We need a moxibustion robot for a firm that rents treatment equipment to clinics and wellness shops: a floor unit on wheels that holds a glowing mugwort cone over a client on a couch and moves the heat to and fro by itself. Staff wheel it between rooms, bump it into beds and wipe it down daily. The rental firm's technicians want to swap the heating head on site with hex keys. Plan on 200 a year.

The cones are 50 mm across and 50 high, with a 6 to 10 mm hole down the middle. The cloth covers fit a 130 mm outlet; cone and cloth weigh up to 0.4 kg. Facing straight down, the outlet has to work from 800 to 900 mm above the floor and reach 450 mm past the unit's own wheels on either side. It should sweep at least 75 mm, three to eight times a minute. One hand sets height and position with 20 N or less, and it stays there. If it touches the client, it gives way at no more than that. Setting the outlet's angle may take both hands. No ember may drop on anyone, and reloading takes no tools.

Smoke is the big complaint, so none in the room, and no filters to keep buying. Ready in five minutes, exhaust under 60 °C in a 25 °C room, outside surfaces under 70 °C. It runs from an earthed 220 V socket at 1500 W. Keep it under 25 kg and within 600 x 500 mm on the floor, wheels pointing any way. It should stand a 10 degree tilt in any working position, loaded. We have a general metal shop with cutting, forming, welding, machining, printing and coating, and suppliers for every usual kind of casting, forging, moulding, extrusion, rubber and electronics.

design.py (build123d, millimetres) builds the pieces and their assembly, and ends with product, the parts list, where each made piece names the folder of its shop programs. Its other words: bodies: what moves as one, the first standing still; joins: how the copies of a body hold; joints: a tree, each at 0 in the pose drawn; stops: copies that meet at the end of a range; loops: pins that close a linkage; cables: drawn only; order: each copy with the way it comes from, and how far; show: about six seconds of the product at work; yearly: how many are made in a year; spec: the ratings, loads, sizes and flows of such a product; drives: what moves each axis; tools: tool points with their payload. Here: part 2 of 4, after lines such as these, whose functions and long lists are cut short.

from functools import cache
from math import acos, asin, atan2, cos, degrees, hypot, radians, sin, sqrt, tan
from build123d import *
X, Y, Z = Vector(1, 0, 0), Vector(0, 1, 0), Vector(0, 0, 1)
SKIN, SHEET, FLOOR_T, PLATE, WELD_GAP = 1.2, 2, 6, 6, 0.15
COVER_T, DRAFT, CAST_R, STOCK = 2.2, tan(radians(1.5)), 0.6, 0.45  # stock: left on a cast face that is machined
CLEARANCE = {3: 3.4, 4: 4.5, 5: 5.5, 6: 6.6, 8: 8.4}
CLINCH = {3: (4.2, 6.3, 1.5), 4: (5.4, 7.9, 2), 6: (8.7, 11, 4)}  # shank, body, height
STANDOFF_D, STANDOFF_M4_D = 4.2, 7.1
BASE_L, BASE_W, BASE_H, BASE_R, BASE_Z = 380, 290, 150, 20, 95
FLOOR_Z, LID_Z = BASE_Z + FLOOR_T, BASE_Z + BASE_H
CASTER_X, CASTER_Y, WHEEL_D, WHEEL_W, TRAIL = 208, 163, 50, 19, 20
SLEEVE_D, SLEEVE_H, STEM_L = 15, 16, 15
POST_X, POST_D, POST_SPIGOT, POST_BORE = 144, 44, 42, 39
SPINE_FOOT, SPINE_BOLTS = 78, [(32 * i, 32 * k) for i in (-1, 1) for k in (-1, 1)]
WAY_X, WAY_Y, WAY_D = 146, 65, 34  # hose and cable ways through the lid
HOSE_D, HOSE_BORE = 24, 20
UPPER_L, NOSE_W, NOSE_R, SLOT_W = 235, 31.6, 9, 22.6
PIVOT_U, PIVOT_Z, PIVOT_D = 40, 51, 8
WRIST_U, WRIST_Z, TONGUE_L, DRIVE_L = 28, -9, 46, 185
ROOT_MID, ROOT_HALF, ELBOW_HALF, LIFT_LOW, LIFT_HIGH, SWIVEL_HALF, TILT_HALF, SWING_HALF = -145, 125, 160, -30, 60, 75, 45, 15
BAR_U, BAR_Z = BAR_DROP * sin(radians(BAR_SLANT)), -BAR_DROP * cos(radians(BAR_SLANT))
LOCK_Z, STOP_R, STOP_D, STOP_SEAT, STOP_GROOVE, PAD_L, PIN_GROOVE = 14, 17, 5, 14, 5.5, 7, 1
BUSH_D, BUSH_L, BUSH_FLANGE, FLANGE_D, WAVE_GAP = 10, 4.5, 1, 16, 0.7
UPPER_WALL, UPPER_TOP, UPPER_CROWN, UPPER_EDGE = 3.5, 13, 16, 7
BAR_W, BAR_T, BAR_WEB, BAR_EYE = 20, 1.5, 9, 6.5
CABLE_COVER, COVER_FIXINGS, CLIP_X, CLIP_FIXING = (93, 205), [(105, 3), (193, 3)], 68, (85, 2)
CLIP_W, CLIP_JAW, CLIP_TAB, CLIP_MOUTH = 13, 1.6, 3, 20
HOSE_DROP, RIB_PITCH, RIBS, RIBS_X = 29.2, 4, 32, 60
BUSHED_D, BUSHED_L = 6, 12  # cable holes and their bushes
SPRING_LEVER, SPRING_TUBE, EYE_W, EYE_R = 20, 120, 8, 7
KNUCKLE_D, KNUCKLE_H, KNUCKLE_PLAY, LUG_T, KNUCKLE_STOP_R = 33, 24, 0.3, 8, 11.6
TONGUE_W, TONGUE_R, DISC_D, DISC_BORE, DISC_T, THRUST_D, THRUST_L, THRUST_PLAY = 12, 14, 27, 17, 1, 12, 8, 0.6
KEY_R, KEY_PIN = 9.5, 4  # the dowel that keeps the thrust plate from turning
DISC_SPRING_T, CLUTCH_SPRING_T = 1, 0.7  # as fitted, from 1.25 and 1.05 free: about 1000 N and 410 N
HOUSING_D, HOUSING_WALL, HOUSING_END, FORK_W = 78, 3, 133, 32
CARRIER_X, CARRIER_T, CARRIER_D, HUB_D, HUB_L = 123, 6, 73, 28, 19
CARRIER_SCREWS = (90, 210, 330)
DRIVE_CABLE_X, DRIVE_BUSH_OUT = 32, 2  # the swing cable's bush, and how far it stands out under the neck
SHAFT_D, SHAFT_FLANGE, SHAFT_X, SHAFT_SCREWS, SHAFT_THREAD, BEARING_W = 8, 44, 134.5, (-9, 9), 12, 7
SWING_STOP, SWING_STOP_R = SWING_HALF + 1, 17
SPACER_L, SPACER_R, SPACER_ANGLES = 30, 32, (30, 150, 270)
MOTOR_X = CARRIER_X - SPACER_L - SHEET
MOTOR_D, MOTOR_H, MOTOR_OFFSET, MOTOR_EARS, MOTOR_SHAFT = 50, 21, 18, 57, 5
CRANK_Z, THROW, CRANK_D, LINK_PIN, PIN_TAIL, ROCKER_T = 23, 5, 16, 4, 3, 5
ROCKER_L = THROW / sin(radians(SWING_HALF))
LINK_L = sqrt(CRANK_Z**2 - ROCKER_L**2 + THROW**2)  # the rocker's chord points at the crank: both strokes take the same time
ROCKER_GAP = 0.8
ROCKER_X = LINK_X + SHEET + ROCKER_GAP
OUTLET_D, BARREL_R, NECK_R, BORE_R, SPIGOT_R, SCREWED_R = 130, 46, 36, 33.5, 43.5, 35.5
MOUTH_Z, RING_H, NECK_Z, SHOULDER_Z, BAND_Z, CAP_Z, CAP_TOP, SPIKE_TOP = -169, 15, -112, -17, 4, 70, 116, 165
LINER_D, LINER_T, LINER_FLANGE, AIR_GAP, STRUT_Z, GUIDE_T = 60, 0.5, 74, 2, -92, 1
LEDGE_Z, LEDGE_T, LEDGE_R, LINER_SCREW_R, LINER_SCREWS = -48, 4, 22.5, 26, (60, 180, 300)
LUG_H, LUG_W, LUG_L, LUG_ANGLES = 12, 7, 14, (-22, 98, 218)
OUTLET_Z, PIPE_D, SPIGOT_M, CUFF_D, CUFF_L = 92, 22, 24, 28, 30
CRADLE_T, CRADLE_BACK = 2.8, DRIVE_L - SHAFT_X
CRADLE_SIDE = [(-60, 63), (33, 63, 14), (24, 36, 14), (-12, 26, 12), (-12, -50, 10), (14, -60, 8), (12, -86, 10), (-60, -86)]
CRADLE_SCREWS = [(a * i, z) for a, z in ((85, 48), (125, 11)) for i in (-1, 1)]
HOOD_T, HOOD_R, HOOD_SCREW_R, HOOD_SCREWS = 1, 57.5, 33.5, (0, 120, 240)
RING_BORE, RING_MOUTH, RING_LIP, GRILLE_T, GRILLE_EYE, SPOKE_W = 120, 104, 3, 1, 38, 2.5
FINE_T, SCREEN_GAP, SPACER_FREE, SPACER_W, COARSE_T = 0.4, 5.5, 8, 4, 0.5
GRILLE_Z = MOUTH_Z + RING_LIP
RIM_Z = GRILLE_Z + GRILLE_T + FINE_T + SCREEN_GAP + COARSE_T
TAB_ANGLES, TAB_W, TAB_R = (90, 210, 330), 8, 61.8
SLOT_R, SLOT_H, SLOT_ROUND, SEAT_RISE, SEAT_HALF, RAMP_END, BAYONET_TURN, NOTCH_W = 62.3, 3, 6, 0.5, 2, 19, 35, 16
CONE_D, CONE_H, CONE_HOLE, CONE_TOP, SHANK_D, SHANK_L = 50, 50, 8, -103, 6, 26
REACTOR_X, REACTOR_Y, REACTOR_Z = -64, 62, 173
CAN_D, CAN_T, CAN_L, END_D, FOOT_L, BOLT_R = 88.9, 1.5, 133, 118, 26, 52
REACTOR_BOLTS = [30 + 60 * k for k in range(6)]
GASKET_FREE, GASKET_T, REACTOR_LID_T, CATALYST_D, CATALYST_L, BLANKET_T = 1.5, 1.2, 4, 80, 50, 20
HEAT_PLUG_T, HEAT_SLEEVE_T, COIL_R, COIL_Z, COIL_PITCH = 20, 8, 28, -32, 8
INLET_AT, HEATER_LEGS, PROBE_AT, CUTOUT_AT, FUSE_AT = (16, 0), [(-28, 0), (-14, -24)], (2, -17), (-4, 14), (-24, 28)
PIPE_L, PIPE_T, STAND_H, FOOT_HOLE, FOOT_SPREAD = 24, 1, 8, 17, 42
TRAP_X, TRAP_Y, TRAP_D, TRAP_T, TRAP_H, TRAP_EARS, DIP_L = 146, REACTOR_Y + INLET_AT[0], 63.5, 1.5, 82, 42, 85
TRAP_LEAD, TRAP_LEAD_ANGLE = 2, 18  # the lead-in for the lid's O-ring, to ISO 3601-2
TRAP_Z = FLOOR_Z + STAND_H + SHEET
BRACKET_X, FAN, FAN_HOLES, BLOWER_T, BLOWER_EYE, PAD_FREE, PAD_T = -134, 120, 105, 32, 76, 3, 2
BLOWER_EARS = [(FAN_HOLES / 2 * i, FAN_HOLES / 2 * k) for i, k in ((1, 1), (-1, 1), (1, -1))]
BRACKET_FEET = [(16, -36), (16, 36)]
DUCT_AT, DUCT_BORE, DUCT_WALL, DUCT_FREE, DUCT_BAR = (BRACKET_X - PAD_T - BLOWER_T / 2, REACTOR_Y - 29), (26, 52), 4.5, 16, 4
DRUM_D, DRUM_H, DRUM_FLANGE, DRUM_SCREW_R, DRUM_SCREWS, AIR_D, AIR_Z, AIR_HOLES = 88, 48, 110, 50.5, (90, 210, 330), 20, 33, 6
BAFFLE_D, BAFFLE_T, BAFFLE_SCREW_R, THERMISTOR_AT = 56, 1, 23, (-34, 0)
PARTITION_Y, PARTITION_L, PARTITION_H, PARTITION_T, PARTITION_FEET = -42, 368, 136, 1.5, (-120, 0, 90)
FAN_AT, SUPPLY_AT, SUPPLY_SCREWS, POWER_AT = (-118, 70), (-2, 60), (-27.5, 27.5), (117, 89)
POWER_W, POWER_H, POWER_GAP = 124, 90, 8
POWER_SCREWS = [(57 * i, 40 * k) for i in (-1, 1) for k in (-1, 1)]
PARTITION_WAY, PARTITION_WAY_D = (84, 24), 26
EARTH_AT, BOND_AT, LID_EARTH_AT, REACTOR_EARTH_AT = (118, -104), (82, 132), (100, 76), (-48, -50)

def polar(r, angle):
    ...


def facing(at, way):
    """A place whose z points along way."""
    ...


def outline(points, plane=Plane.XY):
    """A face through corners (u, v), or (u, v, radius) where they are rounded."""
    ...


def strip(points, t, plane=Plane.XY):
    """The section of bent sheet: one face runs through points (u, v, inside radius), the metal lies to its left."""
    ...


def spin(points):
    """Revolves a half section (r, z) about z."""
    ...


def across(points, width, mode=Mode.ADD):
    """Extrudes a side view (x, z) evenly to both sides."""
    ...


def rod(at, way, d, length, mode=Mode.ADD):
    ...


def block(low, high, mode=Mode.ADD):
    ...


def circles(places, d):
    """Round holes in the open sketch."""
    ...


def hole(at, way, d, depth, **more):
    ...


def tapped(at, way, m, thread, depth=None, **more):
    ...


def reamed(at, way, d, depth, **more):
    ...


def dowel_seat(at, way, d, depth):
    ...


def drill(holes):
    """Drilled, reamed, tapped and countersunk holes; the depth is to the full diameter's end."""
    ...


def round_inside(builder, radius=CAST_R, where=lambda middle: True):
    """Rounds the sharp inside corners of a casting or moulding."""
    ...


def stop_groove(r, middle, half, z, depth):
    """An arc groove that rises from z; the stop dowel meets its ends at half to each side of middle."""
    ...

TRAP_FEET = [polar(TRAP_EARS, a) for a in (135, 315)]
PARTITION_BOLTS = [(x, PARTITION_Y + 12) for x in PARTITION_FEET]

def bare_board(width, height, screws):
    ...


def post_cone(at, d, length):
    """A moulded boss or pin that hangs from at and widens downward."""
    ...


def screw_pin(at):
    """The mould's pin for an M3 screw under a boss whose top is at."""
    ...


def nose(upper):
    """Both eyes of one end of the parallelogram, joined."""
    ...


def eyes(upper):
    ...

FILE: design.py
LOWER_BAR_HOLES = [*[dowel_seat((x, BAR_W / 2, 0), -Y, PIVOT_D, BAR_W + 2) for x in (0, UPPER_L)], *[hole((x, y, -BAR_WEB), Z, CLINCH[3][0], BAR_T + 1) for x, y in (*COVER_FIXINGS, CLIP_FIXING)]]
BAR_SECTION = [(-BAR_W / 2, BAR_EYE), (-BAR_W / 2, -BAR_WEB, BAR_T), (BAR_W / 2, -BAR_WEB, BAR_T), (BAR_W / 2, BAR_EYE)]


def make_lower_bar():
    """The parallelogram's second side: a channel under the gas spring."""
    with BuildPart() as part:
        extrude(strip(BAR_SECTION, BAR_T, Plane.YZ.offset(-BAR_EYE)), UPPER_L + 2 * BAR_EYE)
        across([(-BAR_EYE, -20), (UPPER_L + BAR_EYE, -20), (UPPER_L + BAR_EYE, BAR_EYE, BAR_EYE), (-BAR_EYE, BAR_EYE, BAR_EYE)], 2 * BAR_W, Mode.INTERSECT)
        drill(LOWER_BAR_HOLES)
    return part.part


TROUGH_TOP, TROUGH_LOW, SHUT_OFF = -2, -BAR_WEB - 7.7, 5  # the open ends lean by the angle at which the mould shuts on them
TROUGH_LEAN = tan(radians(SHUT_OFF)) * (TROUGH_TOP - TROUGH_LOW)
TROUGH_SIDE = [(CABLE_COVER[0], TROUGH_TOP), (CABLE_COVER[0] + TROUGH_LEAN, TROUGH_LOW), (CABLE_COVER[1] - TROUGH_LEAN, TROUGH_LOW), (CABLE_COVER[1], TROUGH_TOP)]


def trough(inset):
    """The cable cover's outside, or the room in it."""
    y, low = BAR_W / 2 + 3.2 - inset, TROUGH_LOW + inset
    foot = y - DRAFT * (TROUGH_TOP - low)
    return outline([(-y, TROUGH_TOP), (-foot, low, 4 - inset), (foot, low, 4 - inset), (y, TROUGH_TOP)], Plane.YZ)


def make_cable_cover():
    """A trough under the lower bar."""
    with BuildPart() as part:
        extrude(trough(0), UPPER_L)
        extrude(trough(COVER_T), UPPER_L, mode=Mode.SUBTRACT)
        across(TROUGH_SIDE, 2 * BAR_W, Mode.INTERSECT)
        for at in COVER_FIXINGS:
            add(post_cone((*at, -BAR_WEB), 9.6, 6.5))
        round_inside(part)
        for at in COVER_FIXINGS:
            add(screw_pin((*at, -BAR_WEB)), mode=Mode.SUBTRACT)
    return part.part


def make_hose_clip():
    """Two jaws that the hose is pushed into from below and a window for the cable, with a tab that is screwed under the lower bar."""
    r, top, start, end = HOSE_D / 2 - 0.2, -BAR_WEB - CLIP_TAB, CLIP_X - CLIP_W / 2, CLIP_FIXING[0] + 6
    out = r + CLIP_JAW
    with BuildPart() as part:
        with BuildSketch(Plane.YZ.offset(start)):
            add(outline([(out, -BAR_WEB, 2.5), (-out, -BAR_WEB, 2.5), (-out, -HOSE_DROP - out, out), (out, -HOSE_DROP - out, out)]))
            add(outline([(r - 1.5, top, 1), (1.5 - r, top, 1), (1.5 - r, -HOSE_DROP), (r - 1.5, -HOSE_DROP)]), mode=Mode.SUBTRACT)
            with Locations((0, -HOSE_DROP)):
                Circle(r, mode=Mode.SUBTRACT)
                add(outline([(CLIP_MOUTH / 2, 0), (-CLIP_MOUTH / 2, 0), (-CLIP_MOUTH / 2, -7), (-out, -out - 1), (out, -out - 1), (CLIP_MOUTH / 2, -7)]), mode=Mode.SUBTRACT)
        extrude(amount=CLIP_W)
        extrude(outline([(start + CLIP_W, -4), (end, -4, 3), (end, 9, 3), (start + CLIP_W, 9)], Plane.XY.offset(top)), CLIP_TAB)
        rod((*CLIP_FIXING, top), Z, CLEARANCE[3], CLIP_TAB, Mode.SUBTRACT)
    return part.part


KNUCKLE_GAP = KNUCKLE_H / 2 + BUSH_FLANGE
WRIST_TOP, WRIST_LOW = UPPER_TOP * sin(radians(LIFT_LOW + 90)), WRIST_Z - KNUCKLE_GAP - LUG_T
JAW_BACK, JAW_LOW, JAW_HIGH = WRIST_U - KNUCKLE_D / 2 - 0.6, WRIST_Z - KNUCKLE_GAP, WRIST_Z + KNUCKLE_GAP + KNUCKLE_PLAY


@cache
def wrist_slots():
    """Room for the gas spring's eye, and for its tube and the lower bar."""
    with BuildPart() as slots:
        across([(-60, 50), (-60, -20), (EYE_R + 1, -20), (EYE_R + 1, 50)], EYE_W + 1)
        across([(-60, -12), (5, -12), (5, WRIST_LOW + 3.5), (13, WRIST_LOW - 0.5), (25, WRIST_LOW - 0.5), (25, -90), (-60, -90)], SLOT_W)
    return slots.part


@cache
def wrist_casting():
    """The shoulder ahead of the upper eye stops the link at its lowest."""
    r = NOSE_W / 2
    with BuildPart() as casting:
        extrude(outline([(0, -r), (WRIST_U + r, -r, r), (WRIST_U + r, r, r), (0, r)], Plane.XY.offset(-50)), 70)
        across([(0, 0), (BAR_U, BAR_Z), (BAR_U + 8, WRIST_LOW - 6), (BAR_U + 11, WRIST_LOW), (60, WRIST_LOW), (60, WRIST_TOP), polar(UPPER_TOP, LIFT_LOW + 90)], 2 * NOSE_W, Mode.INTERSECT)
        extrude(nose((0, 0)), r, both=True)
        block((JAW_BACK + STOCK, -NOSE_W, JAW_LOW + STOCK), (70, NOSE_W, JAW_HIGH - STOCK), Mode.SUBTRACT)
        add(wrist_slots(), mode=Mode.SUBTRACT)
        round_inside(casting)
    return casting.part


WRIST_HOLES = [*eyes((0, 0)), dowel_seat((WRIST_U, 0, WRIST_TOP), -Z, PIVOT_D, WRIST_TOP - WRIST_LOW + 2), dowel_seat((WRIST_U + KNUCKLE_STOP_R, 0, WRIST_LOW), Z, STOP_D, LUG_T + 2)]


def make_wrist_block():
    """The jaw for the knuckle is milled."""
    with BuildPart() as part:
        add(wrist_casting())
        block((JAW_BACK, -NOSE_W, JAW_LOW), (70, NOSE_W, JAW_HIGH), Mode.SUBTRACT)
        drill(WRIST_HOLES)
    return part.part


@cache
def knuckle_casting():
    """The two flats of the tongue meet the fork's floor at the ends of the tilt."""
    (x, z), (dx, dz) = polar(TONGUE_R, TILT_HALF), polar(8, TILT_HALF + 90)
    tip, horn = TONGUE_L + TONGUE_R / cos(radians(TILT_HALF)), (TONGUE_L + x + dx, z + dz)
    with BuildPart() as casting:
        rod((0, 0, -KNUCKLE_H / 2 - STOCK), Z, KNUCKLE_D, KNUCKLE_H + 2 * STOCK)
        across([(10, -11), (24, -11, 10), (horn[0] - 9, -horn[1], 6), (horn[0], -horn[1]), (tip, 0, TONGUE_R + 0.6), horn, (horn[0] - 9, horn[1], 6), (24, 11, 10), (10, 11)], TONGUE_W)
        add(stop_groove(KNUCKLE_STOP_R, 0, SWIVEL_HALF, -KNUCKLE_H / 2, 4), mode=Mode.SUBTRACT)
        round_inside(casting)
    return casting.part


KNUCKLE_HOLES = [reamed((0, 0, -KNUCKLE_H / 2), Z, BUSH_D, KNUCKLE_H + 6), hole((TONGUE_L, TONGUE_W / 2, 0), -Y, 8.1, TONGUE_W + 1), tapped((0, -KNUCKLE_D / 2, 0), Y, 6, 8.5, 14)]


def make_knuckle():
    """Both faces of its hub are milled."""
    with BuildPart() as part:
        add(knuckle_casting())
        for z in (-KNUCKLE_H / 2 - 1, KNUCKLE_H / 2):
            rod((0, 0, z), Z, KNUCKLE_D + 2, 1, Mode.SUBTRACT)
        drill(KNUCKLE_HOLES)
    return part.part


FRICTION_DISC_HALF = [(DISC_BORE / 2, 0), (DISC_D / 2, 0), (DISC_D / 2, DISC_T), (DISC_BORE / 2, DISC_T)]


def make_friction_disc():
    """Bonded on the tongue."""
    with BuildPart() as part:
        spin(FRICTION_DISC_HALF)
    return part.part


def ring_half(outside, length):
    """The half section of a ring that slides on 8 mm."""
    r = outside / 2
    return [(4.05, 0), (r - 0.3, 0), (r, 0.3), (r, length - 0.3), (r - 0.3, length), (4.05, length)]


THRUST_R, THRUST_END = THRUST_D / 2 - 0.04, SHEET + THRUST_L
THRUST_HALF = [(4.05, 0), (DISC_D / 2 - 0.5, 0), (DISC_D / 2, 0.5), (DISC_D / 2, SHEET), (THRUST_R, SHEET), (THRUST_R, THRUST_END - 0.3), (THRUST_R - 0.3, THRUST_END), (4.05, THRUST_END)]
THRUST_HOLES = [reamed((KEY_R, 0, 0), Z, KEY_PIN + 0.03, SHEET + 2)]


def make_thrust_plate():
    """Slides on its hub and a dowel in the fork's cheek and presses the discs, so that the fork needn't bend.."""
    with BuildPart() as part:
        spin(THRUST_HALF)
        drill(THRUST_HOLES)
    return part.part


# ---------------------------------------------------------------- swing drive

DISC_Y = TONGUE_W / 2 + DISC_T
FORK_GAP = (-DISC_Y, DISC_Y + SHEET + THRUST_PLAY)
HOUSING_ROOM = [(24, 0), (24, 12.5, 4), (50, 12.5, 4), (73.5, HOUSING_D / 2 - HOUSING_WALL, 24), (HOUSING_END, HOUSING_D / 2 - HOUSING_WALL), (HOUSING_END, 0)]


@cache
def drive_housing_casting():
    r, half = HOUSING_D / 2, FORK_W / 2
    with BuildPart() as casting:
        with BuildSketch(Plane.YZ.offset(-half)):
            RectangleRounded(FORK_W, FORK_W, 6)
        extrude(amount=75)
        across([(-half, -half, half), (80, -half), (80, half), (-half, half, half)], 2 * FORK_W, Mode.INTERSECT)
        revolve(outline([(46, 0), (46, 12), (73, r, 27), (HOUSING_END, r), (HOUSING_END, 0)]), Axis.X)
        round_inside(casting, 6)
        revolve(outline(HOUSING_ROOM), Axis.X, mode=Mode.SUBTRACT)
        block((-FORK_W, FORK_GAP[0], -FORK_W), (TONGUE_R, FORK_GAP[1], FORK_W), Mode.SUBTRACT)
        round_inside(casting, where=lambda p: p.X < TONGUE_R + 1)
    return casting.part


CARRIER_WAYS = [Vector(0, *polar(1, a)) for a in CARRIER_SCREWS]
CARRIER_SCREW_X, DRIVE_CABLE_AT = CARRIER_X + CARRIER_T / 2, Vector(DRIVE_CABLE_X, 0, -FORK_W / 2)
DRIVE_HOUSING_HOLES = [
    reamed((0, FORK_W / 2, 0), -Y, THRUST_D, 9),
    dowel_seat((KEY_R, FORK_W / 2, 0), -Y, KEY_PIN, 9),
    hole((0, -FORK_W / 2, 0), Y, 8.1, 10),
    hole(DRIVE_CABLE_AT, Z, BUSHED_D, 6),  # cable way, square to the neck's underside
    *[hole(X * CARRIER_SCREW_X + way * (HOUSING_D / 2), -way, CLEARANCE[3], 4, countersink=6.8) for way in CARRIER_WAYS],
]


def make_drive_housing():
    """A bell with the tilt fork at its neck; the carrier's seat is bored."""
    with BuildPart() as part:
        add(drive_housing_casting())
        rod((CARRIER_X, 0, 0), X, CARRIER_D, HOUSING_END - CARRIER_X, Mode.SUBTRACT)
        drill(DRIVE_HOUSING_HOLES)
    return part.part


# The following pieces lie with their z along the swing axis and their y upward.
SPACERS = [polar(SPACER_R, a) for a in SPACER_ANGLES]
SEAT_R = 10.995  # a light press fit for a 608 bearing, 22 outside
CARRIER_R = CARRIER_D / 2 - 0.05
CARRIER_HALF = [(CARRIER_R - 0.4, CARRIER_T), (CARRIER_R, CARRIER_T - 0.4), (CARRIER_R, 0.2), (CARRIER_R - 0.2, 0), (HUB_D / 2, 0), (HUB_D / 2, CARRIER_T - HUB_L + 0.5),
                (HUB_D / 2 - 0.5, CARRIER_T - HUB_L), (11.4, CARRIER_T - HUB_L), (SEAT_R, CARRIER_T - HUB_L + 0.4), (SEAT_R, CARRIER_T - HUB_L + BEARING_W), (9.5, CARRIER_T - HUB_L + BEARING_W), (9.5, CARRIER_T - BEARING_W), (SEAT_R, CARRIER_T - BEARING_W), (SEAT_R, CARRIER_T - 0.4), (11.4, CARRIER_T)]
CARRIER_HOLES = [*[tapped((*p, 0), Z, 3, CARRIER_T + 1) for p in SPACERS], *[tapped((*polar(CARRIER_D / 2, a), CARRIER_T / 2), (*polar(-1, a), 0), 3, 7) for a in CARRIER_SCREWS]]
CARRIER_HOLES.append(dowel_seat((SWING_STOP_R, 0, CARRIER_T), -Z, STOP_D, CARRIER_T + 2))


def make_bearing_carrier():
    """Seats for two 608 bearings."""
    with BuildPart() as part:
        spin(CARRIER_HALF)
        drill(CARRIER_HOLES)
    return part.part


SHAFT_SHOULDER, SHAFT_END = CARRIER_X + CARRIER_T - SHAFT_X, MOTOR_X + 0.8 - SHAFT_X
SHAFT_HALF = [(0, 3), (3.6, 3), (3.95, 2.6), (3.95, 0), (SHAFT_FLANGE / 2, 0), (SHAFT_FLANGE / 2, SHAFT_SHOULDER + 1), (5.5, SHAFT_SHOULDER + 1), (5.5, SHAFT_SHOULDER), (SHAFT_D / 2, SHAFT_SHOULDER),
              (SHAFT_D / 2, SHAFT_END + 0.8), (3.2, SHAFT_END), (0, SHAFT_END)]
SHAFT_HOLES = [tapped((0, y, 0), -Z, 4, 6) for y in SHAFT_SCREWS]
ROCKER_AT = 90 - degrees(acos(ROCKER_L * cos(radians(SWING_HALF)) / CRANK_Z))


def make_swing_shaft():
    """Its flange bears on the cradle at z = 0 and has a slot for the stop dowel."""
    with BuildPart() as part:
        spin(SHAFT_HALF)
        add(stop_groove(SWING_STOP_R, 0, SWING_STOP, SHAFT_SHOULDER, -SHAFT_SHOULDER), mode=Mode.SUBTRACT)
        drill(SHAFT_HOLES)
    return part.part


BEARING_SPACER_HALF = ring_half(11.5, HUB_L - 2 * BEARING_W)
CLUTCH_L = CARRIER_X + CARRIER_T - HUB_L - ROCKER_X - ROCKER_T - CLUTCH_SPRING_T


def make_bearing_spacer():
    """Between the inner rings, so that the clutch's force doesn't load the balls."""
    with BuildPart() as part:
        spin(BEARING_SPACER_HALF)
    return part.part


def make_clutch_collar():
    """The clutch's disc spring bears on its face at z = 0."""
    with BuildPart() as part:
        with BuildSketch():
            Circle(6)
            circles([(0, 0)], SHAFT_D + 0.2)
        extrude(amount=CLUTCH_L)
    return part.part


MOTOR_SCREWS = [(MOTOR_EARS / 2 * i, CRANK_Z - MOTOR_OFFSET) for i in (-1, 1)]
HALL_SCREW, HALL_L, MOTOR_WAY, MOTOR_WAY_D = (-14, CRANK_Z - 11), 14, (-16, -23), 8


def make_motor_plate():
    with BuildPart() as part:
        with BuildSketch():
            Circle(SPACER_R + 3.5)
            circles(SPACERS, 3.2)
            circles([(0, CRANK_Z)], 10)
            circles([(0, 0)], 15)
            circles([MOTOR_WAY], MOTOR_WAY_D)
            circles(MOTOR_SCREWS, CLINCH[3][0])
            circles([HALL_SCREW], STANDOFF_D)
        extrude(amount=SHEET)
    return part.part


CRANK_HOLES = [reamed((0, 0, PLATE), -Z, MOTOR_SHAFT, PLATE + 2), reamed((THROW, 0, PLATE), -Z, PIN_TAIL, PLATE + 2), tapped((-CRANK_D / 2, 0, PLATE / 2), X, 3, 6.5, 8), hole((0, -CRANK_D / 2, PLATE / 2), Y, 3.1, 2)]


def make_crank():
    """Set screw on the motor's flat."""
    with BuildPart() as part:
        rod((0, 0, 0), Z, CRANK_D, PLATE)
        drill(CRANK_HOLES)
    return part.part


SWING_LINK_HOLES = [reamed((0, 0, SHEET), -Z, LINK_PIN, SHEET + 2), reamed((LINK_L, 0, SHEET), -Z, PIN_TAIL, SHEET + 2)]


def make_swing_link():
    """Runs on the crank's pin, and carries the rocker's.."""
    with BuildPart() as part:
        with BuildSketch():
            with Locations((LINK_L / 2, 0)):
                SlotCenterToCenter(LINK_L, 8)
        extrude(amount=SHEET)
        drill(SWING_LINK_HOLES)
    return part.part


ROCKER_HOLES = [reamed((0, 0, ROCKER_T), -Z, SHAFT_D + 0.03, ROCKER_T + 2), reamed((ROCKER_L, 0, ROCKER_T), -Z, LINK_PIN, ROCKER_T + 2)]


def make_rocker():
    """Its hub is the plate of the slip clutch, between nut and disc spring."""
    with BuildPart() as part:
        with BuildSketch():
            Circle(8)
            with Locations((ROCKER_L / 2, 0)):
                SlotCenterToCenter(ROCKER_L, 8)
            fillet(vertices().filter_by(lambda v: 0 < v.X < 8), 3)
        extrude(amount=ROCKER_T)
        drill(ROCKER_HOLES)
    return part.part


def link_pin(running, seated, over):
    """The half section of a headed pin whose tail, so much over its hole's size, is seated up to its shoulder; z = 0 is under its head."""
    loose, tight, end = LINK_PIN / 2 - 0.02, (PIN_TAIL + over) / 2, -running - seated
    return [(0, 1), (3, 1), (3, 0), (loose, 0), (loose, -running), (tight, -running), (tight, end + 0.3), (tight - 0.2, end), (0, end)]


CRANK_PIN_HALF, ROCKER_PIN_HALF = link_pin(SHEET + 0.6, PLATE - 0.6, -0.03), link_pin(ROCKER_T + ROCKER_GAP + 0.1, SHEET, 0.05)


def make_crank_pin():
    with BuildPart() as part:
        spin(CRANK_PIN_HALF)
    return part.part


def make_rocker_pin():
    with BuildPart() as part:
        spin(ROCKER_PIN_HALF)
    return part.part

# ---------------------------------------------------------------- head: its main pieces share the head's origin, with x forward

SHAFT_SEAT = -BARREL_R - 0.5
CRADLE_BORE, CRADLE_STEP = BARREL_R + 0.1, -8
CRADLE_ROOM = [(0, -130), (NECK_R + 0.5, -130), (NECK_R + 0.5, SHOULDER_Z - 7), (CRADLE_BORE, CRADLE_STEP), (CRADLE_BORE, 110), (0, 110)]


@cache
def cradle_room():
    """The barrel's room as cast, opened forward between the lower ears, with a flat land for the shaft's screws."""
    with BuildPart() as room:
        spin([(r - STOCK * (r == CRADLE_BORE), z) for r, z in CRADLE_ROOM])
        block((0, -NECK_R - 0.4, -130), (22, NECK_R + 0.4, 0))
        block((SHAFT_SEAT, -5.6, -15), (0, 5.6, 110))
    return room.part


@cache
def cradle_casting():
    with BuildPart() as casting:
        spin([(r and r + CRADLE_T, z - 1.8) for r, z in CRADLE_ROOM])
        across(CRADLE_SIDE, 4 * BARREL_R, Mode.INTERSECT)
        rod((-CRADLE_BACK, 0, 0), X, SHAFT_FLANGE - 10, 14)
        add(cradle_room(), mode=Mode.SUBTRACT)
        round_inside(casting)
    return casting.part


def radial(r, angle, z):
    """A point on the barrel, and the way into it."""
    return (*polar(r, angle), z), (*polar(-1, angle), 0)


CRADLE_HOLES = [
    hole((-CRADLE_BACK, 0, 0), X, SHAFT_D, 7),
    *[hole((SHAFT_SEAT, 0, z), -X, CLEARANCE[4], 6, countersink=9) for z in SHAFT_SCREWS],
    *[hole(*radial(CRADLE_BORE + CRADLE_T, a, z), CLEARANCE[4], 5, countersink=9) for a, z in CRADLE_SCREWS],
]


def make_cradle():
    """Bored where it holds the barrel."""
    with BuildPart() as part:
        add(cradle_casting())
        rod((0, 0, CRADLE_STEP), Z, 2 * CRADLE_BORE, 100, Mode.SUBTRACT)
        drill(CRADLE_HOLES)
    return part.part


NECK_END, NECK_TOP, LEDGE_TOP, NECK_RECESS = NECK_Z + SHEET + AIR_GAP, 18, LEDGE_Z + LEDGE_T, (41.5, -6, 2)
NECK_HALF = [(BORE_R + 0.5, NECK_END), (NECK_R, NECK_END), (NECK_R, NECK_Z + 6), (NECK_R + 2, NECK_Z + 6), (NECK_R + 2, NECK_Z + 12), (NECK_R, NECK_Z + 24), (NECK_R, SHOULDER_Z), (BARREL_R, -6, 8), (BARREL_R, BAND_Z),
             (SPIGOT_R - 0.05, BAND_Z), (SPIGOT_R - 0.05, NECK_TOP - 0.8), (SPIGOT_R - 0.85, NECK_TOP), (SCREWED_R, NECK_TOP), (SCREWED_R, SHOULDER_Z + 4), (BORE_R, SHOULDER_Z), (BORE_R, LEDGE_TOP),
             (LEDGE_R, LEDGE_TOP), (LEDGE_R, LEDGE_Z), (BORE_R, LEDGE_Z), (BORE_R, NECK_END + 0.5)]
NECK_HOLES = [*[tapped(*radial(SPIGOT_R, a, z), 4, 11) for a, z in CRADLE_SCREWS[2:]], *[hole((*polar(LINER_SCREW_R, a), LEDGE_TOP), -Z, CLEARANCE[3], LEDGE_T + 1) for a in LINER_SCREWS]]


def recess(r, low, high):
    """An undercut in a bore, for lightness."""
    rod((0, 0, low), Z, 2 * r, high - low, Mode.SUBTRACT)


def make_neck():
    """The liner hangs from the ledge in it, 55 above the cone; lower down, felt and an air gap keep the heat from the laminate."""
    with BuildPart() as part:
        spin(NECK_HALF)
        recess(*NECK_RECESS)
        drill(NECK_HOLES)
    return part.part


BAND_HALF = [(SPIGOT_R + 0.4, BAND_Z), (BARREL_R, BAND_Z), (BARREL_R, CAP_Z), (SPIGOT_R + 0.4, CAP_Z), (SPIGOT_R, CAP_Z - 0.4), (SPIGOT_R, BAND_Z + 0.4)]
BAND_HOLES = [hole(*radial(BARREL_R, a, z), CLEARANCE[4], 6) for a, z in CRADLE_SCREWS]


def make_band():
    with BuildPart() as part:
        spin(BAND_HALF)
        drill(BAND_HOLES)
    return part.part


CAP_LOW, CAP_ROOF, LUG_R = 41, CAP_TOP - 4, BARREL_R - 1
CAP_RECESSES = [(41.5, 55, 77), (39.5, 77, CAP_ROOF - 1)]  # radius, from, to
CAP_OUTSIDE = [(SCREWED_R, CAP_LOW), (SPIGOT_R - 0.85, CAP_LOW), (SPIGOT_R - 0.05, CAP_LOW + 0.8), (SPIGOT_R - 0.05, CAP_Z), (BARREL_R, CAP_Z), (BARREL_R, CAP_TOP - 1), (LUG_R, CAP_TOP), (LUG_R, CAP_TOP + LUG_H),
               (LUG_R - 1.5, CAP_TOP + LUG_H), (LUG_R - LUG_L, CAP_TOP), (0, CAP_TOP)]
CAP_HALF = [*CAP_OUTSIDE, (0, CAP_ROOF), (SCREWED_R, CAP_ROOF)]
CAP_HOLES = [*[tapped(*radial(SPIGOT_R, a, z), 4, 11) for a, z in CRADLE_SCREWS[:2]], tapped(*radial(BARREL_R, 180, OUTLET_Z), SPIGOT_M, 13, 20, pitch=1.5), tapped((0, 0, CAP_TOP), -Z, 3, 7)]


def make_top_cap():
    """The smoke chamber. Three grip lugs are left of a turned rim."""
    with BuildPart() as part:
        spin(CAP_HALF)
        for sizes in CAP_RECESSES:
            recess(*sizes)
        with BuildSketch(Plane.XY.offset(CAP_TOP)):
            Circle(OUTLET_D)
            for angle in LUG_ANGLES:
                Rectangle(OUTLET_D / 2, LUG_W, rotation=angle, align=(Align.MIN, Align.CENTER), mode=Mode.SUBTRACT)
        extrude(amount=2 * LUG_H, mode=Mode.SUBTRACT)
        drill(CAP_HOLES)
    return part.part


SPIGOT_THREAD, SPIGOT_L, SPIGOT_COLLAR = 10, 26, 3
PIPE_R, SPIGOT_BORE, RELIEF_W, RELIEF_R = PIPE_D / 2, 19, 2.5, SPIGOT_M / 2 - 1.1
SPIGOT_HALF = [(SPIGOT_BORE / 2, -SPIGOT_THREAD), (SPIGOT_M / 2 - 1, -SPIGOT_THREAD), (SPIGOT_M / 2, 1 - SPIGOT_THREAD), (SPIGOT_M / 2, -RELIEF_W), (RELIEF_R, -RELIEF_W), (RELIEF_R, 0), (14, 0), (14, SPIGOT_COLLAR),
               (PIPE_R, SPIGOT_COLLAR), (PIPE_R, SPIGOT_L - 2), (PIPE_R - 0.8, SPIGOT_L), (SPIGOT_BORE / 2, SPIGOT_L)]


def make_hose_spigot():
    """M24 x 1.5 into the cap, under z = 0."""
    with BuildPart() as part:
        spin(SPIGOT_HALF)
    return part.part


def tube(d, wall, length):
    with BuildPart() as part:
        with BuildSketch():
            Circle(d / 2)
            circles([(0, 0)], d - 2 * wall)
        extrude(amount=length)
    return part.part


LINER_L = LEDGE_Z - SHEET - NECK_Z
LINER_FLANGE_HOLES = [tapped((*polar(HOOD_SCREW_R, a), 0), Z, 3, SHEET + 1) for a in HOOD_SCREWS]
LINER_TOP_HOLES = [tapped((*polar(LINER_SCREW_R, a), 0), Z, 3, SHEET + 1) for a in LINER_SCREWS]


def make_liner():
    """The flue: it shields the neck from the ember, and carries the hood."""
    return tube(LINER_D, LINER_T, LINER_L)


def make_liner_flange():
    """Welded round the liner's lower end; the hood's screws go into it."""
    with BuildPart() as part:
        add(tube(LINER_FLANGE, (LINER_FLANGE - LINER_D - 0.1) / 2, SHEET))
        drill(LINER_FLANGE_HOLES)
    return part.part

def make_liner_top():
    """Welded on the liner's cool end, and screwed under the neck's ledge."""
    with BuildPart() as part:
        add(tube(LINER_D + 1, (LINER_D + 1) / 2 - LEDGE_R, SHEET))
        drill(LINER_TOP_HOLES)
    return part.part


def spoked(d, rim, eye, bore, angles, t):
    """A flat wheel: rim, spokes and an eye."""
    with BuildPart() as part:
        with BuildSketch():
            Circle(d / 2)
            circles([(0, 0)], d - 2 * rim)
            for angle in angles:
                Rectangle(d - rim, SPOKE_W, rotation=angle)
            Circle(eye / 2)
            circles([(0, 0)], bore)
        extrude(amount=t)
    return part.part


def make_spike_guide():
    """Four struts, welded in the liner just behind the cone; their eye guides the holder's shank."""
    return spoked(LINER_D - 2 * LINER_T - 0.2, 2, SHANK_D + 6, SHANK_D + 0.3, (45, 135), GUIDE_T)


# the spike's barbs, from its tip: diameter at the foot, diameter at the crest, z of the foot, z of the crest
BARBS = [(2, 7, -38, -27), (5, 9, -24, -16), (7, 11, -13, -5)]
SPIKE = [p for foot, crest, low, high in BARBS for p in ((foot / 2, low), (crest / 2, high), (crest / 2 - 1, high))]
HOLDER_HALF = [(0, BARBS[0][2]), *SPIKE, (SPIKE[-1][0], 0), (10, 0), (10, 2), (SHANK_D / 2, 2), (SHANK_D / 2, SHANK_L - 0.5), (SHANK_D / 2 - 0.5, SHANK_L), (0, SHANK_L)]
HOLDER_HOLES = [tapped((0, 0, SHANK_L), -Z, 3, 10)]


def make_cone_holder():
    """The cone is pushed on to its spike, whose three barbs bite in holes of 6 to 10."""
    with BuildPart() as part:
        spin(HOLDER_HALF)
        drill(HOLDER_HOLES)
    return part.part


# spun pieces: the face that lies on the mandrel, as (r, z, inside radius)
THROAT_R, HOOD_TOP, REFLECTOR_T, FOIL_T = LINER_D / 2 - LINER_T, NECK_Z - HOOD_T, 0.5, 0.2
HOOD_LINE = [(THROAT_R, HOOD_TOP), (NECK_R + 2.5, HOOD_TOP, 2), (HOOD_R - HOOD_T - 0.5, -136, 16), (HOOD_R - HOOD_T, RIM_Z, 1), (TAB_R, RIM_Z)]
REFLECTOR_LINE = [(THROAT_R, HOOD_TOP - REFLECTOR_T), (NECK_R + 1.8, HOOD_TOP - REFLECTOR_T, 1.5), (HOOD_R - 7, -137, 40), (HOOD_R - 3, RIM_Z + 2)]
HOOD_HOLES = [hole((*polar(HOOD_SCREW_R, a), NECK_Z), -Z, CLEARANCE[3], 3) for a in HOOD_SCREWS]
RIM_R, TAB_ROOT = RING_BORE / 2 - 0.3, 1.5


def make_hood():
    """Its rim centres the guard; the three tabs on it are the bayonet's."""
    with BuildSketch(Plane.XY.offset(RIM_Z - 1)) as rim:
        Circle(RIM_R)
        for angle in TAB_ANGLES:
            Rectangle(OUTLET_D, TAB_W, rotation=angle, align=(Align.MIN, Align.CENTER))
        fillet(vertices().filter_by(lambda v: hypot(v.X, v.Y) < TAB_R), TAB_ROOT)
    with BuildPart() as part:
        revolve(strip(HOOD_LINE, HOOD_T, Plane.XZ), Axis.Z)
        extrude(rim.sketch, NECK_Z - RIM_Z + 2, mode=Mode.INTERSECT)
        drill(HOOD_HOLES)
    return part.part


def make_reflector():
    """Carries the foil lining, with an air gap to the hood."""
    with BuildPart() as part:
        revolve(strip(REFLECTOR_LINE, REFLECTOR_T, Plane.XZ), Axis.Z)
        drill(HOOD_HOLES)
    return part.part


RING_TOP = MOUTH_Z + RING_H
RING_HALF = [(RING_MOUTH / 2, MOUTH_Z), (OUTLET_D / 2, MOUTH_Z, 1.5), (OUTLET_D / 2, RING_TOP, 1), (RING_BORE / 2 + 0.5, RING_TOP), (RING_BORE / 2, RING_TOP - 0.5), (RING_BORE / 2, GRILLE_Z), (RING_MOUTH / 2, GRILLE_Z)]
SLOT_PATH, NOTCH_R, CREST_Z = SLOT_R - SLOT_ROUND, SLOT_R + 0.1, RIM_Z + HOOD_T - SEAT_RISE


@cache
def bayonet_slot():
    """The hood's tab enters by the notch, is drawn down the ramp against the sponge, passes the crest, and springs up into the seat at the slot's blind end."""
    entry, crest = Vector(polar(SLOT_PATH, BAYONET_TURN)), Vector(polar(SLOT_PATH, RAMP_END))
    with BuildPart() as ramp:
        with BuildSketch(Plane.XY.offset(CREST_Z)):
            SlotCenterPoint((entry + crest) / 2, entry, 2 * SLOT_ROUND - 0.02)
        extrude(amount=hypot((entry - crest).length, SLOT_H), dir=entry - crest + Z * SLOT_H)
        split(bisect_by=Plane.XZ.rotated((0, 0, BAYONET_TURN)))
    with BuildPart() as slot:
        for end, low, height in ((BAYONET_TURN, CREST_Z - SLOT_H, SLOT_H), (SEAT_HALF, CREST_Z, SEAT_RISE)):
            with BuildSketch(Plane.XY.offset(low)):
                with BuildLine(mode=Mode.PRIVATE) as arc:
                    CenterArc((0, 0), SLOT_PATH, -SEAT_HALF, end + SEAT_HALF)
                SlotArc(arc.edge(), 2 * SLOT_ROUND)
            extrude(amount=height)
        add(ramp.part)
        with BuildSketch(Plane.XY.offset(CREST_Z - SLOT_H)):
            with PolarLocations(NOTCH_R - 5, 1, BAYONET_TURN):
                RectangleRounded(10, NOTCH_W, 1.5)
        extrude(amount=RING_H)
    return slot.part


def make_guard_ring():
    """The cloth's elastic neck sits behind it. To take it off, push it up and turn; grille and screens then lift out."""
    with BuildPart() as part:
        spin(RING_HALF)
        for angle in TAB_ANGLES:
            add(Rot(0, 0, angle) * bayonet_slot(), mode=Mode.SUBTRACT)
    return part.part


def make_grille():
    return spoked(RING_BORE - 0.4, (RING_BORE - RING_MOUTH) / 2 - 0.2, GRILLE_EYE + SPOKE_W, GRILLE_EYE - SPOKE_W, (-20, 70), GRILLE_T)


def make_screen_spacer():
    """Silicone sponge at its free height: it keeps the screens apart, and is the bayonet's spring.."""
    return tube(RING_BORE - 0.6, SPACER_W, SPACER_FREE)


# ---------------------------------------------------------------- smoke burner; the reactor's pieces have z along its axis and y upward

REACTOR_FOOT = FLOOR_Z + STAND_H - REACTOR_Z
FRONT_SECTION = [(END_D / 2, SHEET), (REACTOR_FOOT, SHEET, SHEET), (REACTOR_FOOT, SHEET - FOOT_L)]
FLANGE_SECTION = [(REACTOR_FOOT, FOOT_L), (REACTOR_FOOT, 0, SHEET), (END_D / 2, 0)]


def reactor_end(section, bore, foot_z, bolts=(), studs=()):
    """A round-topped plate from z = 0 to its thickness, with a foot; the small holes take clinch nuts."""
    r = END_D / 2
    with BuildPart() as part:
        extrude(strip(section, SHEET, Plane.YZ.offset(-r)), END_D)
        extrude(outline([(-r, -END_D), (r, -END_D), (r, r, r), (-r, r, r)]), END_D, both=True, mode=Mode.INTERSECT)
        rod((0, 0, -1), Z, bore, SHEET + 2, Mode.SUBTRACT)
        for angle in bolts:
            rod((*polar(BOLT_R, angle), 0), Z, CLINCH[4][0], SHEET, Mode.SUBTRACT)
        for at in studs:
            rod((*at, 0), Z, 4, SHEET, Mode.SUBTRACT)
        for side in (-1, 1):
            rod((FOOT_SPREAD * side, REACTOR_FOOT, foot_z), Y, CLINCH[4][0], SHEET, Mode.SUBTRACT)
    return part.part


def make_reactor_front():
    return reactor_end(FRONT_SECTION, PIPE_D + 0.1, SHEET - FOOT_HOLE)


def make_reactor_flange():
    return reactor_end(FLANGE_SECTION, CAN_D + 0.1, FOOT_HOLE, REACTOR_BOLTS, [REACTOR_EARTH_AT])


def make_reactor_can():
    return tube(CAN_D, CAN_T, CAN_L)


def make_short_pipe():
    return tube(PIPE_D, PIPE_T, PIPE_L)


REACTOR_LID_HOLES = [*[tapped((*p, REACTOR_LID_T), -Z, 6, REACTOR_LID_T + 2) for p in (PROBE_AT, CUTOUT_AT)], tapped((*FUSE_AT, REACTOR_LID_T), -Z, 4, REACTOR_LID_T + 1.5)]


def make_reactor_lid():
    with BuildPart() as part:
        with BuildSketch():
            Circle(END_D / 2)
            circles([polar(BOLT_R, a) for a in REACTOR_BOLTS], CLEARANCE[4])
            circles([INLET_AT], PIPE_D + 0.1)
            circles(HEATER_LEGS, 10.3)
        extrude(amount=REACTOR_LID_T)
        drill(REACTOR_LID_HOLES)
    return part.part


def make_heat_plug():
    """Ceramic fibre felt between the coil and the lid: the lid, with its terminals, fuse and hose, stays near 130 C."""
    with BuildPart() as part:
        with BuildSketch():
            Circle(CAN_D / 2 - CAN_T + 0.3)
            circles([INLET_AT], PIPE_D - 2 * PIPE_T)
            circles([*HEATER_LEGS, PROBE_AT, CUTOUT_AT], 14.5)
        extrude(amount=HEAT_PLUG_T)
    return part.part


TRAP_OUTLET_Z = REACTOR_Z + INLET_AT[1] - TRAP_Z
TRAP_HOLES = [hole((-TRAP_D / 2, 0, TRAP_OUTLET_Z), X, PIPE_D, 8)]
DIP_AT = (WAY_X - TRAP_X, WAY_Y - TRAP_Y)
TRAP_BORE_R = TRAP_D / 2 - TRAP_T
TRAP_MOUTH_R = TRAP_BORE_R + TRAP_LEAD * tan(radians(TRAP_LEAD_ANGLE))
TRAP_BODY_HALF = [(TRAP_BORE_R, 0), (TRAP_D / 2, 0), (TRAP_D / 2, TRAP_H), (TRAP_MOUTH_R, TRAP_H), (TRAP_BORE_R, TRAP_H - TRAP_LEAD)]


def make_trap_body():
    """Smoke comes down the dip pipe, turns, and leaves its tar on the floor. It comes out by the hatch, and its lid pulls off for scraping."""
    with BuildPart() as part:
        spin(TRAP_BODY_HALF)
        drill(TRAP_HOLES)
    return part.part


def make_trap_floor():
    with BuildPart() as part:
        with BuildSketch():
            Circle(TRAP_D / 2 + 3)
            SlotCenterToCenter(2 * TRAP_EARS, 14, rotation=135)
            circles(TRAP_FEET, CLINCH[4][0])
        extrude(amount=SHEET)
    return part.part


PLUG_R, PLUG_L, SEAL_R, SEAL_Z = TRAP_BORE_R - 0.1, 7, 28.25, -TRAP_LEAD - 1.6  # the groove begins where the lead-in ends
TRAP_LID_HALF = [(0, 3), (33, 3), (33, 0), (PLUG_R, 0), (PLUG_R, SEAL_Z + 1.6), (SEAL_R, SEAL_Z + 1.6), (SEAL_R, SEAL_Z - 1.6), (PLUG_R, SEAL_Z - 1.6), (PLUG_R, 1 - PLUG_L), (PLUG_R - 0.5, -PLUG_L), (26.5, -PLUG_L), (26.5, 0), (0, 0)]
TRAP_LID_HOLES = [hole((*DIP_AT, 3), -Z, PIPE_D, 5)]


def make_trap_lid():
    with BuildPart() as part:
        spin(TRAP_LID_HALF)
        drill(TRAP_LID_HOLES)
    return part.part


def make_dip_pipe():
    return tube(PIPE_D, PIPE_T, DIP_L)


BRACKET_FOOT = FLOOR_Z - REACTOR_Z
BRACKET_SECTION = [(BRACKET_FOOT, FOOT_L), (BRACKET_FOOT, 0, SHEET), (FAN / 2, 0)]
DRUM_BOLTS = [polar(DRUM_SCREW_R, a) for a in DRUM_SCREWS]


def make_blower_bracket():
    with BuildPart() as part:
        extrude(strip(BRACKET_SECTION, SHEET, Plane.YZ.offset(-FAN / 2)), FAN)
        fillet(part.edges().filter_by(Axis.Z).group_by(Axis.Y)[-1], 4)
        rod((0, 0, -1), Z, BLOWER_EYE, SHEET + 2, Mode.SUBTRACT)
        with BuildSketch():
            with Locations(*BLOWER_EARS):
                Circle(STANDOFF_M4_D / 2)
            with Locations(*DRUM_BOLTS):
                Circle(CLEARANCE[3] / 2)
        extrude(amount=SHEET, mode=Mode.SUBTRACT)
        for x, y in BRACKET_FEET:
            rod((y, BRACKET_FOOT, x), Y, CLINCH[4][0], SHEET, Mode.SUBTRACT)
    return part.part


def make_blower_pad():
    """Silicone sponge at its free thickness: it seals the blower's eye, squeezed until the blower lands on its standoffs."""
    with BuildPart() as part:
        with BuildSketch():
            RectangleRounded(FAN, FAN, 6)
            circles([(0, 0)], BLOWER_EYE)
            circles(BLOWER_EARS, STANDOFF_M4_D + 0.5)
            circles(DRUM_BOLTS, 6.5)
        extrude(amount=PAD_FREE)
    return part.part


def make_exhaust_duct():
    """Silicone sponge at its free height, between the blower's mouth and the floor's slots."""
    with BuildPart() as part:
        with BuildSketch():
            RectangleRounded(*[size + 2 * DUCT_WALL for size in DUCT_BORE], 3)
            RectangleRounded(*DUCT_BORE, 2, mode=Mode.SUBTRACT)
        extrude(amount=DUCT_FREE)
    return part.part


DRUM_T = 1
DRUM_LINE = [(PIPE_D / 2 + 0.5, DRUM_H - DRUM_T), (DRUM_D / 2 - DRUM_T, DRUM_H - DRUM_T, 3), (DRUM_D / 2 - DRUM_T, 0, 2), (DRUM_FLANGE / 2, 0)]
BAFFLE_BOLTS = [polar(BAFFLE_SCREW_R, a) for a in (0, 120, 240)]
DRUM_HOLES = [
    *[hole((*p, DRUM_T), -Z, CLEARANCE[3], 2) for p in DRUM_BOLTS],
    *[hole((*p, DRUM_H), -Z, CLEARANCE[3], 2) for p in BAFFLE_BOLTS],
    hole((*THERMISTOR_AT, DRUM_H), -Z, CLINCH[4][0], 2),
    *[hole(*radial(DRUM_D / 2, 360 * (k + 0.5) / AIR_HOLES, AIR_Z), AIR_D, 3) for k in range(AIR_HOLES)],
]


def make_mixer_drum():
    """Air from the vents jets in by the holes in its wall and cools the burnt smoke before it reaches the blower."""
    with BuildPart() as part:
        revolve(strip(DRUM_LINE, DRUM_T, Plane.XZ), Axis.Z)
        drill(DRUM_HOLES)
    return part.part


def make_baffle():
    """Stands between the reactor's pipe and the blower's hub, and turns the hot jet out into the air's."""
    with BuildPart() as part:
        with BuildSketch():
            Circle(BAFFLE_D / 2)
            circles(BAFFLE_BOLTS, CLEARANCE[3])
        extrude(amount=BAFFLE_T)
    return part.part


FAN_BOLTS = [(FAN_AT[0] + FAN_HOLES / 2 * i, FAN_AT[1] + FAN_HOLES / 2 * k) for i in (-1, 1) for k in (-1, 1)]
POWER_BOLTS = [(POWER_AT[0] + x, POWER_AT[1] + y) for x, y in POWER_SCREWS]
SUPPLY_BOLTS = [(SUPPLY_AT[0], SUPPLY_AT[1] + y) for y in SUPPLY_SCREWS]
PARTITION_SECTION = [(PARTITION_H, 0), (0, 0, PARTITION_T), (0, -20)]


def make_partition():
    """Keeps the burner's heat from the electrics, which lie on its face at z = 0; y is upward."""
    with BuildPart() as part:
        extrude(strip(PARTITION_SECTION, PARTITION_T, Plane.YZ.offset(-PARTITION_L / 2)), PARTITION_L)
        block((POST_X - SPINE_FOOT / 2 - 4, -1, -30), (PARTITION_L, 6, 1), Mode.SUBTRACT)
        with BuildSketch():
            with Locations(FAN_AT):
                Circle(FAN / 2 - 4)
            with Locations(*FAN_BOLTS):
                Circle(CLINCH[4][0] / 2)
            with Locations(*POWER_BOLTS):
                Circle(STANDOFF_D / 2)
            with Locations(*SUPPLY_BOLTS):
                Circle(CLEARANCE[3] / 2)
            with Locations(PARTITION_WAY):
                Circle(PARTITION_WAY_D / 2)
        extrude(amount=-PARTITION_T, mode=Mode.SUBTRACT)
        for x, y in PARTITION_BOLTS:
            rod((x, 0, PARTITION_Y - y), Y, CLINCH[3][0], PARTITION_T, Mode.SUBTRACT)
    return part.part


def make_power_board():
    """Heater relay and triac, drivers, 5 V regulator and thermocouple amplifier."""
    return bare_board(POWER_W, POWER_H, POWER_SCREWS)


# ---------------------------------------------------------------- standard parts

HEADS = {"ISO4762": {4: (7, 4, 3), 5: (8.5, 5, 4)}, "ISO7380": {3: (5.7, 1.65, 2), 4: (7.6, 2.2, 2.5), 5: (9.5, 2.75, 3), 6: (10.5, 3.3, 4)}, "ISO10642": {3: (6.72, 1.86, 2), 4: (8.96, 2.48, 2.5)}, "ISO4026": {3: (3, 0, 1.5), 6: (6, 0, 3)}}


def hexagon(flats, z, height, mode=Mode.ADD):
    extrude(outline([polar(flats / sqrt(3), 60 * k) for k in range(6)], Plane.XY.offset(z)), height, mode=mode)


@cache
def screw(standard, m, length):
    d, h, key = HEADS[standard][m]
    r, top = m / 2, h * (standard in ("ISO4762", "ISO7380"))
    head = {"ISO4762": [(r, 0), (d / 2, 0), (d / 2, h)], "ISO7380": [(r, 0), (d / 2, 0), (d / 2, 0.15 * h), (0.42 * d, 0.55 * h), (0.26 * d, h)], "ISO10642": [(r, -h), (d / 2, 0)], "ISO4026": [(r, 0)]}[standard]
    with BuildPart() as part:
        spin([(0, -length), (0.8 * r, -length), (r, 0.2 * r - length), *head, (0, top)])
        hexagon(key, top, -0.4 * m, Mode.SUBTRACT)
    return part.part


def button(m, length):
    return screw("ISO7380", m, length)


@cache
def nut(m, flats, height):
    with BuildPart() as part:
        hexagon(flats, 0, height)
        rod((0, 0, 0), Z, m, height, Mode.SUBTRACT)
    return part.part


@cache
def turned(*half):
    with BuildPart() as part:
        spin(half)
    return part.part


@cache
def sleeve(outside, bore, length):
    return tube(outside, (outside - bore) / 2, length)


def clinch(m):
    shank, body, height = CLINCH[m]
    return turned((m / 2, -0.9), (shank / 2, -0.9), (shank / 2, 0), (body / 2, 0), (body / 2, height), (m / 2, height))


def dowel(d, length):
    r = d / 2
    return turned((0, 0), (0.8 * r, 0), (r, 0.2 * r), (r, length - 0.2 * r), (0.8 * r, length), (0, length))


def grommet(seat, t, wall=2.5):
    """It lines a hole of the seat's size in a wall from z = 0 to t."""
    r, lip = seat / 2, seat / 2 + 0.8 * wall
    return turned((r - wall, -1.5), (lip, -1.5), (lip, 0), (r, 0), (r, t), (lip, t), (lip, t + 1.5), (r - wall, t + 1.5))


def make_lock_nut():
    """ISO 7040 M8."""
    with BuildPart() as part:
        hexagon(13, 0, 6.8)
        spin([(0, 6.8), (6.1, 6.8), (5.2, 9.2), (0, 9.2)])
        rod((0, 0, 0), Z, 8, 10, Mode.SUBTRACT)
    return part.part


def make_trap_seal():
    with BuildPart() as part:
        Torus(SEAL_R + 1, 1.25)
    return part.part


def make_spacer():
    with BuildPart() as part:
        hexagon(5.5, 0, SPACER_L)
        rod((0, 0, SPACER_L), Z, 3, 5)
        rod((0, 0, 0), Z, 3, 7, Mode.SUBTRACT)
    return part.part


# ---------------------------------------------------------------- bought units

CROWN_Z, STEM_Z, FORK_HALF = 59, BASE_Z - PLATE - SLEEVE_H, WHEEL_W / 2 + 1.5


def make_caster_stem():
    """M10 stem, kingpin and the races of the swivel."""
    with BuildPart() as part:
        spin([(0, CROWN_Z - 3), (12, CROWN_Z - 3), (12, CROWN_Z - 0.05), (6, CROWN_Z - 0.05), (6, CROWN_Z + 4.05), (16.5, CROWN_Z + 4.05), (16.5, STEM_Z - 7, 3), (12, STEM_Z - 5), (5, STEM_Z - 5), (5, STEM_Z + STEM_L), (0, STEM_Z + STEM_L)])
        hexagon(14, STEM_Z - 5, 5)
    return part.part


def make_caster_fork():
    r, top = WHEEL_D / 2, CROWN_Z + 4
    with BuildPart() as part:
        across([(-15, top), (-15, 48, 10), (TRAIL - 5, r - 9, 6), (TRAIL + 9, r - 7, 6), (TRAIL + 12, top - 6, 4), (16, top)], 2 * FORK_HALF + 4)
        block((-20, -FORK_HALF, 0), (60, FORK_HALF, CROWN_Z), Mode.SUBTRACT)
        rod((0, 0, CROWN_Z), Z, 33, 4)
        rod((0, 0, CROWN_Z - 3.5), Z, 24.6, 3.5, Mode.SUBTRACT)
        rod((0, 0, CROWN_Z), Z, 12.1, 5, Mode.SUBTRACT)
        rod((TRAIL, -FORK_HALF - 2, r), Y, 6, 2 * FORK_HALF + 4)
        for side in (-1, 1):
            rod((TRAIL, side * (FORK_HALF + 2), r), Y * side, 10, 2)
    return part.part


def make_caster_brake():
    with BuildPart() as part:
        across([(24, 52), (38, 49), (44, 42), (46, 48), (60, 51), (60, 54, 1), (46, 54, 4), (40, 61, 4), (30, 58), (24, 58)], 2 * FORK_HALF)
    return part.part


def make_caster_tyre():
    r, w = WHEEL_D / 2, WHEEL_W / 2
    return turned((18, -w), (r, -w, 5), (r, w, 5), (18, w))


def make_caster_hub():
    w = WHEEL_W / 2
    return turned((3.05, -w - 1.4), (6, -w - 1.4), (7, 3 - w), (15, 3 - w), (16, -w), (18, -w), (18, w), (16, w), (15, w - 3), (7, w - 3), (6, w + 1.4), (3.05, w + 1.4))


def spring_eye():
    rod((0, -EYE_W / 2, 0), Y, 2 * EYE_R, EYE_W)
    rod((0, 0, 0), X, EYE_R, 22)
    rod((0, -EYE_W, 0), Y, PIVOT_D + 0.05, 2 * EYE_W, Mode.SUBTRACT)


def make_spring_rod():
    with BuildPart() as part:
        spring_eye()
        rod((20, 0, 0), X, 6, 150)
    return part.part


def make_spring_tube():
    with BuildPart() as part:
        spring_eye()
        rod((22, 0, 0), X, 15, SPRING_TUBE)
        rod((32, 0, 0), X, 6.06, SPRING_TUBE, Mode.SUBTRACT)
    return part.part


def make_tilt_bolt():
    with BuildPart() as part:
        spin([(0, -45), (4, -45), (4, 0), (8, 0), (9, 3), (13, 3), (13, 12, 2), (0, 12)])
        with PolarLocations(14.5, 8):
            Cylinder(3, 13, align=(Align.CENTER, Align.CENTER, Align.MIN), mode=Mode.SUBTRACT)
    return part.part


def make_tilt_knob():
    with BuildPart() as part:
        spin([(0, 0), (10, 0), (9, 18, 2), (0, 18)])
        across([(-8, 2), (8, 2), (23, 8, 4), (22, 19, 4), (0, 16), (-22, 19, 4), (-23, 8, 4)], 7)
        rod((0, 0, 0), Z, 8, 15, Mode.SUBTRACT)
    return part.part


def make_gearmotor_case():
    """Its front face is at z = 0, its shaft on the z axis."""
    with BuildPart() as part:
        rod((0, -MOTOR_OFFSET, 0), -Z, MOTOR_D, MOTOR_H)
        chamfer(part.edges().sort_by(Axis.Z)[0], 1.5)
        with BuildSketch():
            with Locations((0, -MOTOR_OFFSET)):
                SlotCenterToCenter(MOTOR_EARS, 8)
            circles([(x, -MOTOR_OFFSET) for x, _ in MOTOR_SCREWS], CLEARANCE[3])
        extrude(amount=-1)
        rod((0, 0, 0), Z, 9.8, 1.5)
        rod((0, 0, -8), Z, MOTOR_SHAFT + 0.04, 10, Mode.SUBTRACT)
    return part.part


def make_gearmotor_shaft():
    with BuildPart() as part:
        rod((0, 0, -7.9), Z, MOTOR_SHAFT - 0.01, 15.9)
        block((-4, -3, 2.5), (-2, 3, 9), Mode.SUBTRACT)
    return part.part


def make_hall_switch():
    with BuildPart() as part:
        extrude(outline([(-3.5, -3.5, 2), (3.5, -3.5, 2), (3.5, HALL_L + 3), (-3.5, HALL_L + 3)]), 1.6)
        block((-1, HALL_L - 6, -1), (3.5, HALL_L - 1, 3))
        rod((0, 0, 0), Z, 3.2, 2, Mode.SUBTRACT)
    return part.part


def mesh(d, t, pitch, opening):
    n = int(d / 2 / pitch)
    cells = [(i * pitch, k * pitch) for i in range(-n, n + 1) for k in range(-n, n + 1) if hypot(i, k) * pitch + opening < d / 2 * 0.92]
    square = Wire.make_rect(opening, opening)
    with BuildPart() as part:
        extrude(Face(Wire.make_circle(d / 2), [Pos(*p) * square for p in cells]), t, dir=Z)
    return part.part


@cache
def make_hose_clamp():
    with BuildPart() as part:
        add(Pos(0, 0, -4.5) * sleeve(CUFF_D + 1.4, CUFF_D, 9))
        block((-6, CUFF_D / 2 + 0.2, -4.5), (6, CUFF_D / 2 + 7, 4.5))
        rod((6, CUFF_D / 2 + 4, 0), X, 6, 4)
    return part.part


@cache
def make_bolt_clamp():
    """Its ears are drawn together by an M4 screw with a hex socket, so that the head comes off with hex keys alone."""
    with BuildPart() as part:
        add(Pos(0, 0, -4.5) * sleeve(CUFF_D + 1.4, CUFF_D, 9))
        for x in (-6, 2):
            block((x, CUFF_D / 2 + 0.2, -4.5), (x + 4, CUFF_D / 2 + 7, 4.5))
        add(facing((6, CUFF_D / 2 + 4, 0), X) * screw("ISO4762", 4, 10))
    return part.part


def make_smoke_hose():
    """The straight stretch of the corrugated hose, which lies in the clip."""
    crest, root = HOSE_D / 2, HOSE_D / 2 - 1.2
    ribs = [(r, RIB_PITCH * (k + z)) for k in range(RIBS) for r, z in ((root, 0.1), (crest, 0.25), (crest, 0.75), (root, 0.9))]
    return turned((HOSE_BORE / 2, 0), (root, 0), *ribs, (root, RIBS * RIB_PITCH), (HOSE_BORE / 2, RIBS * RIB_PITCH))
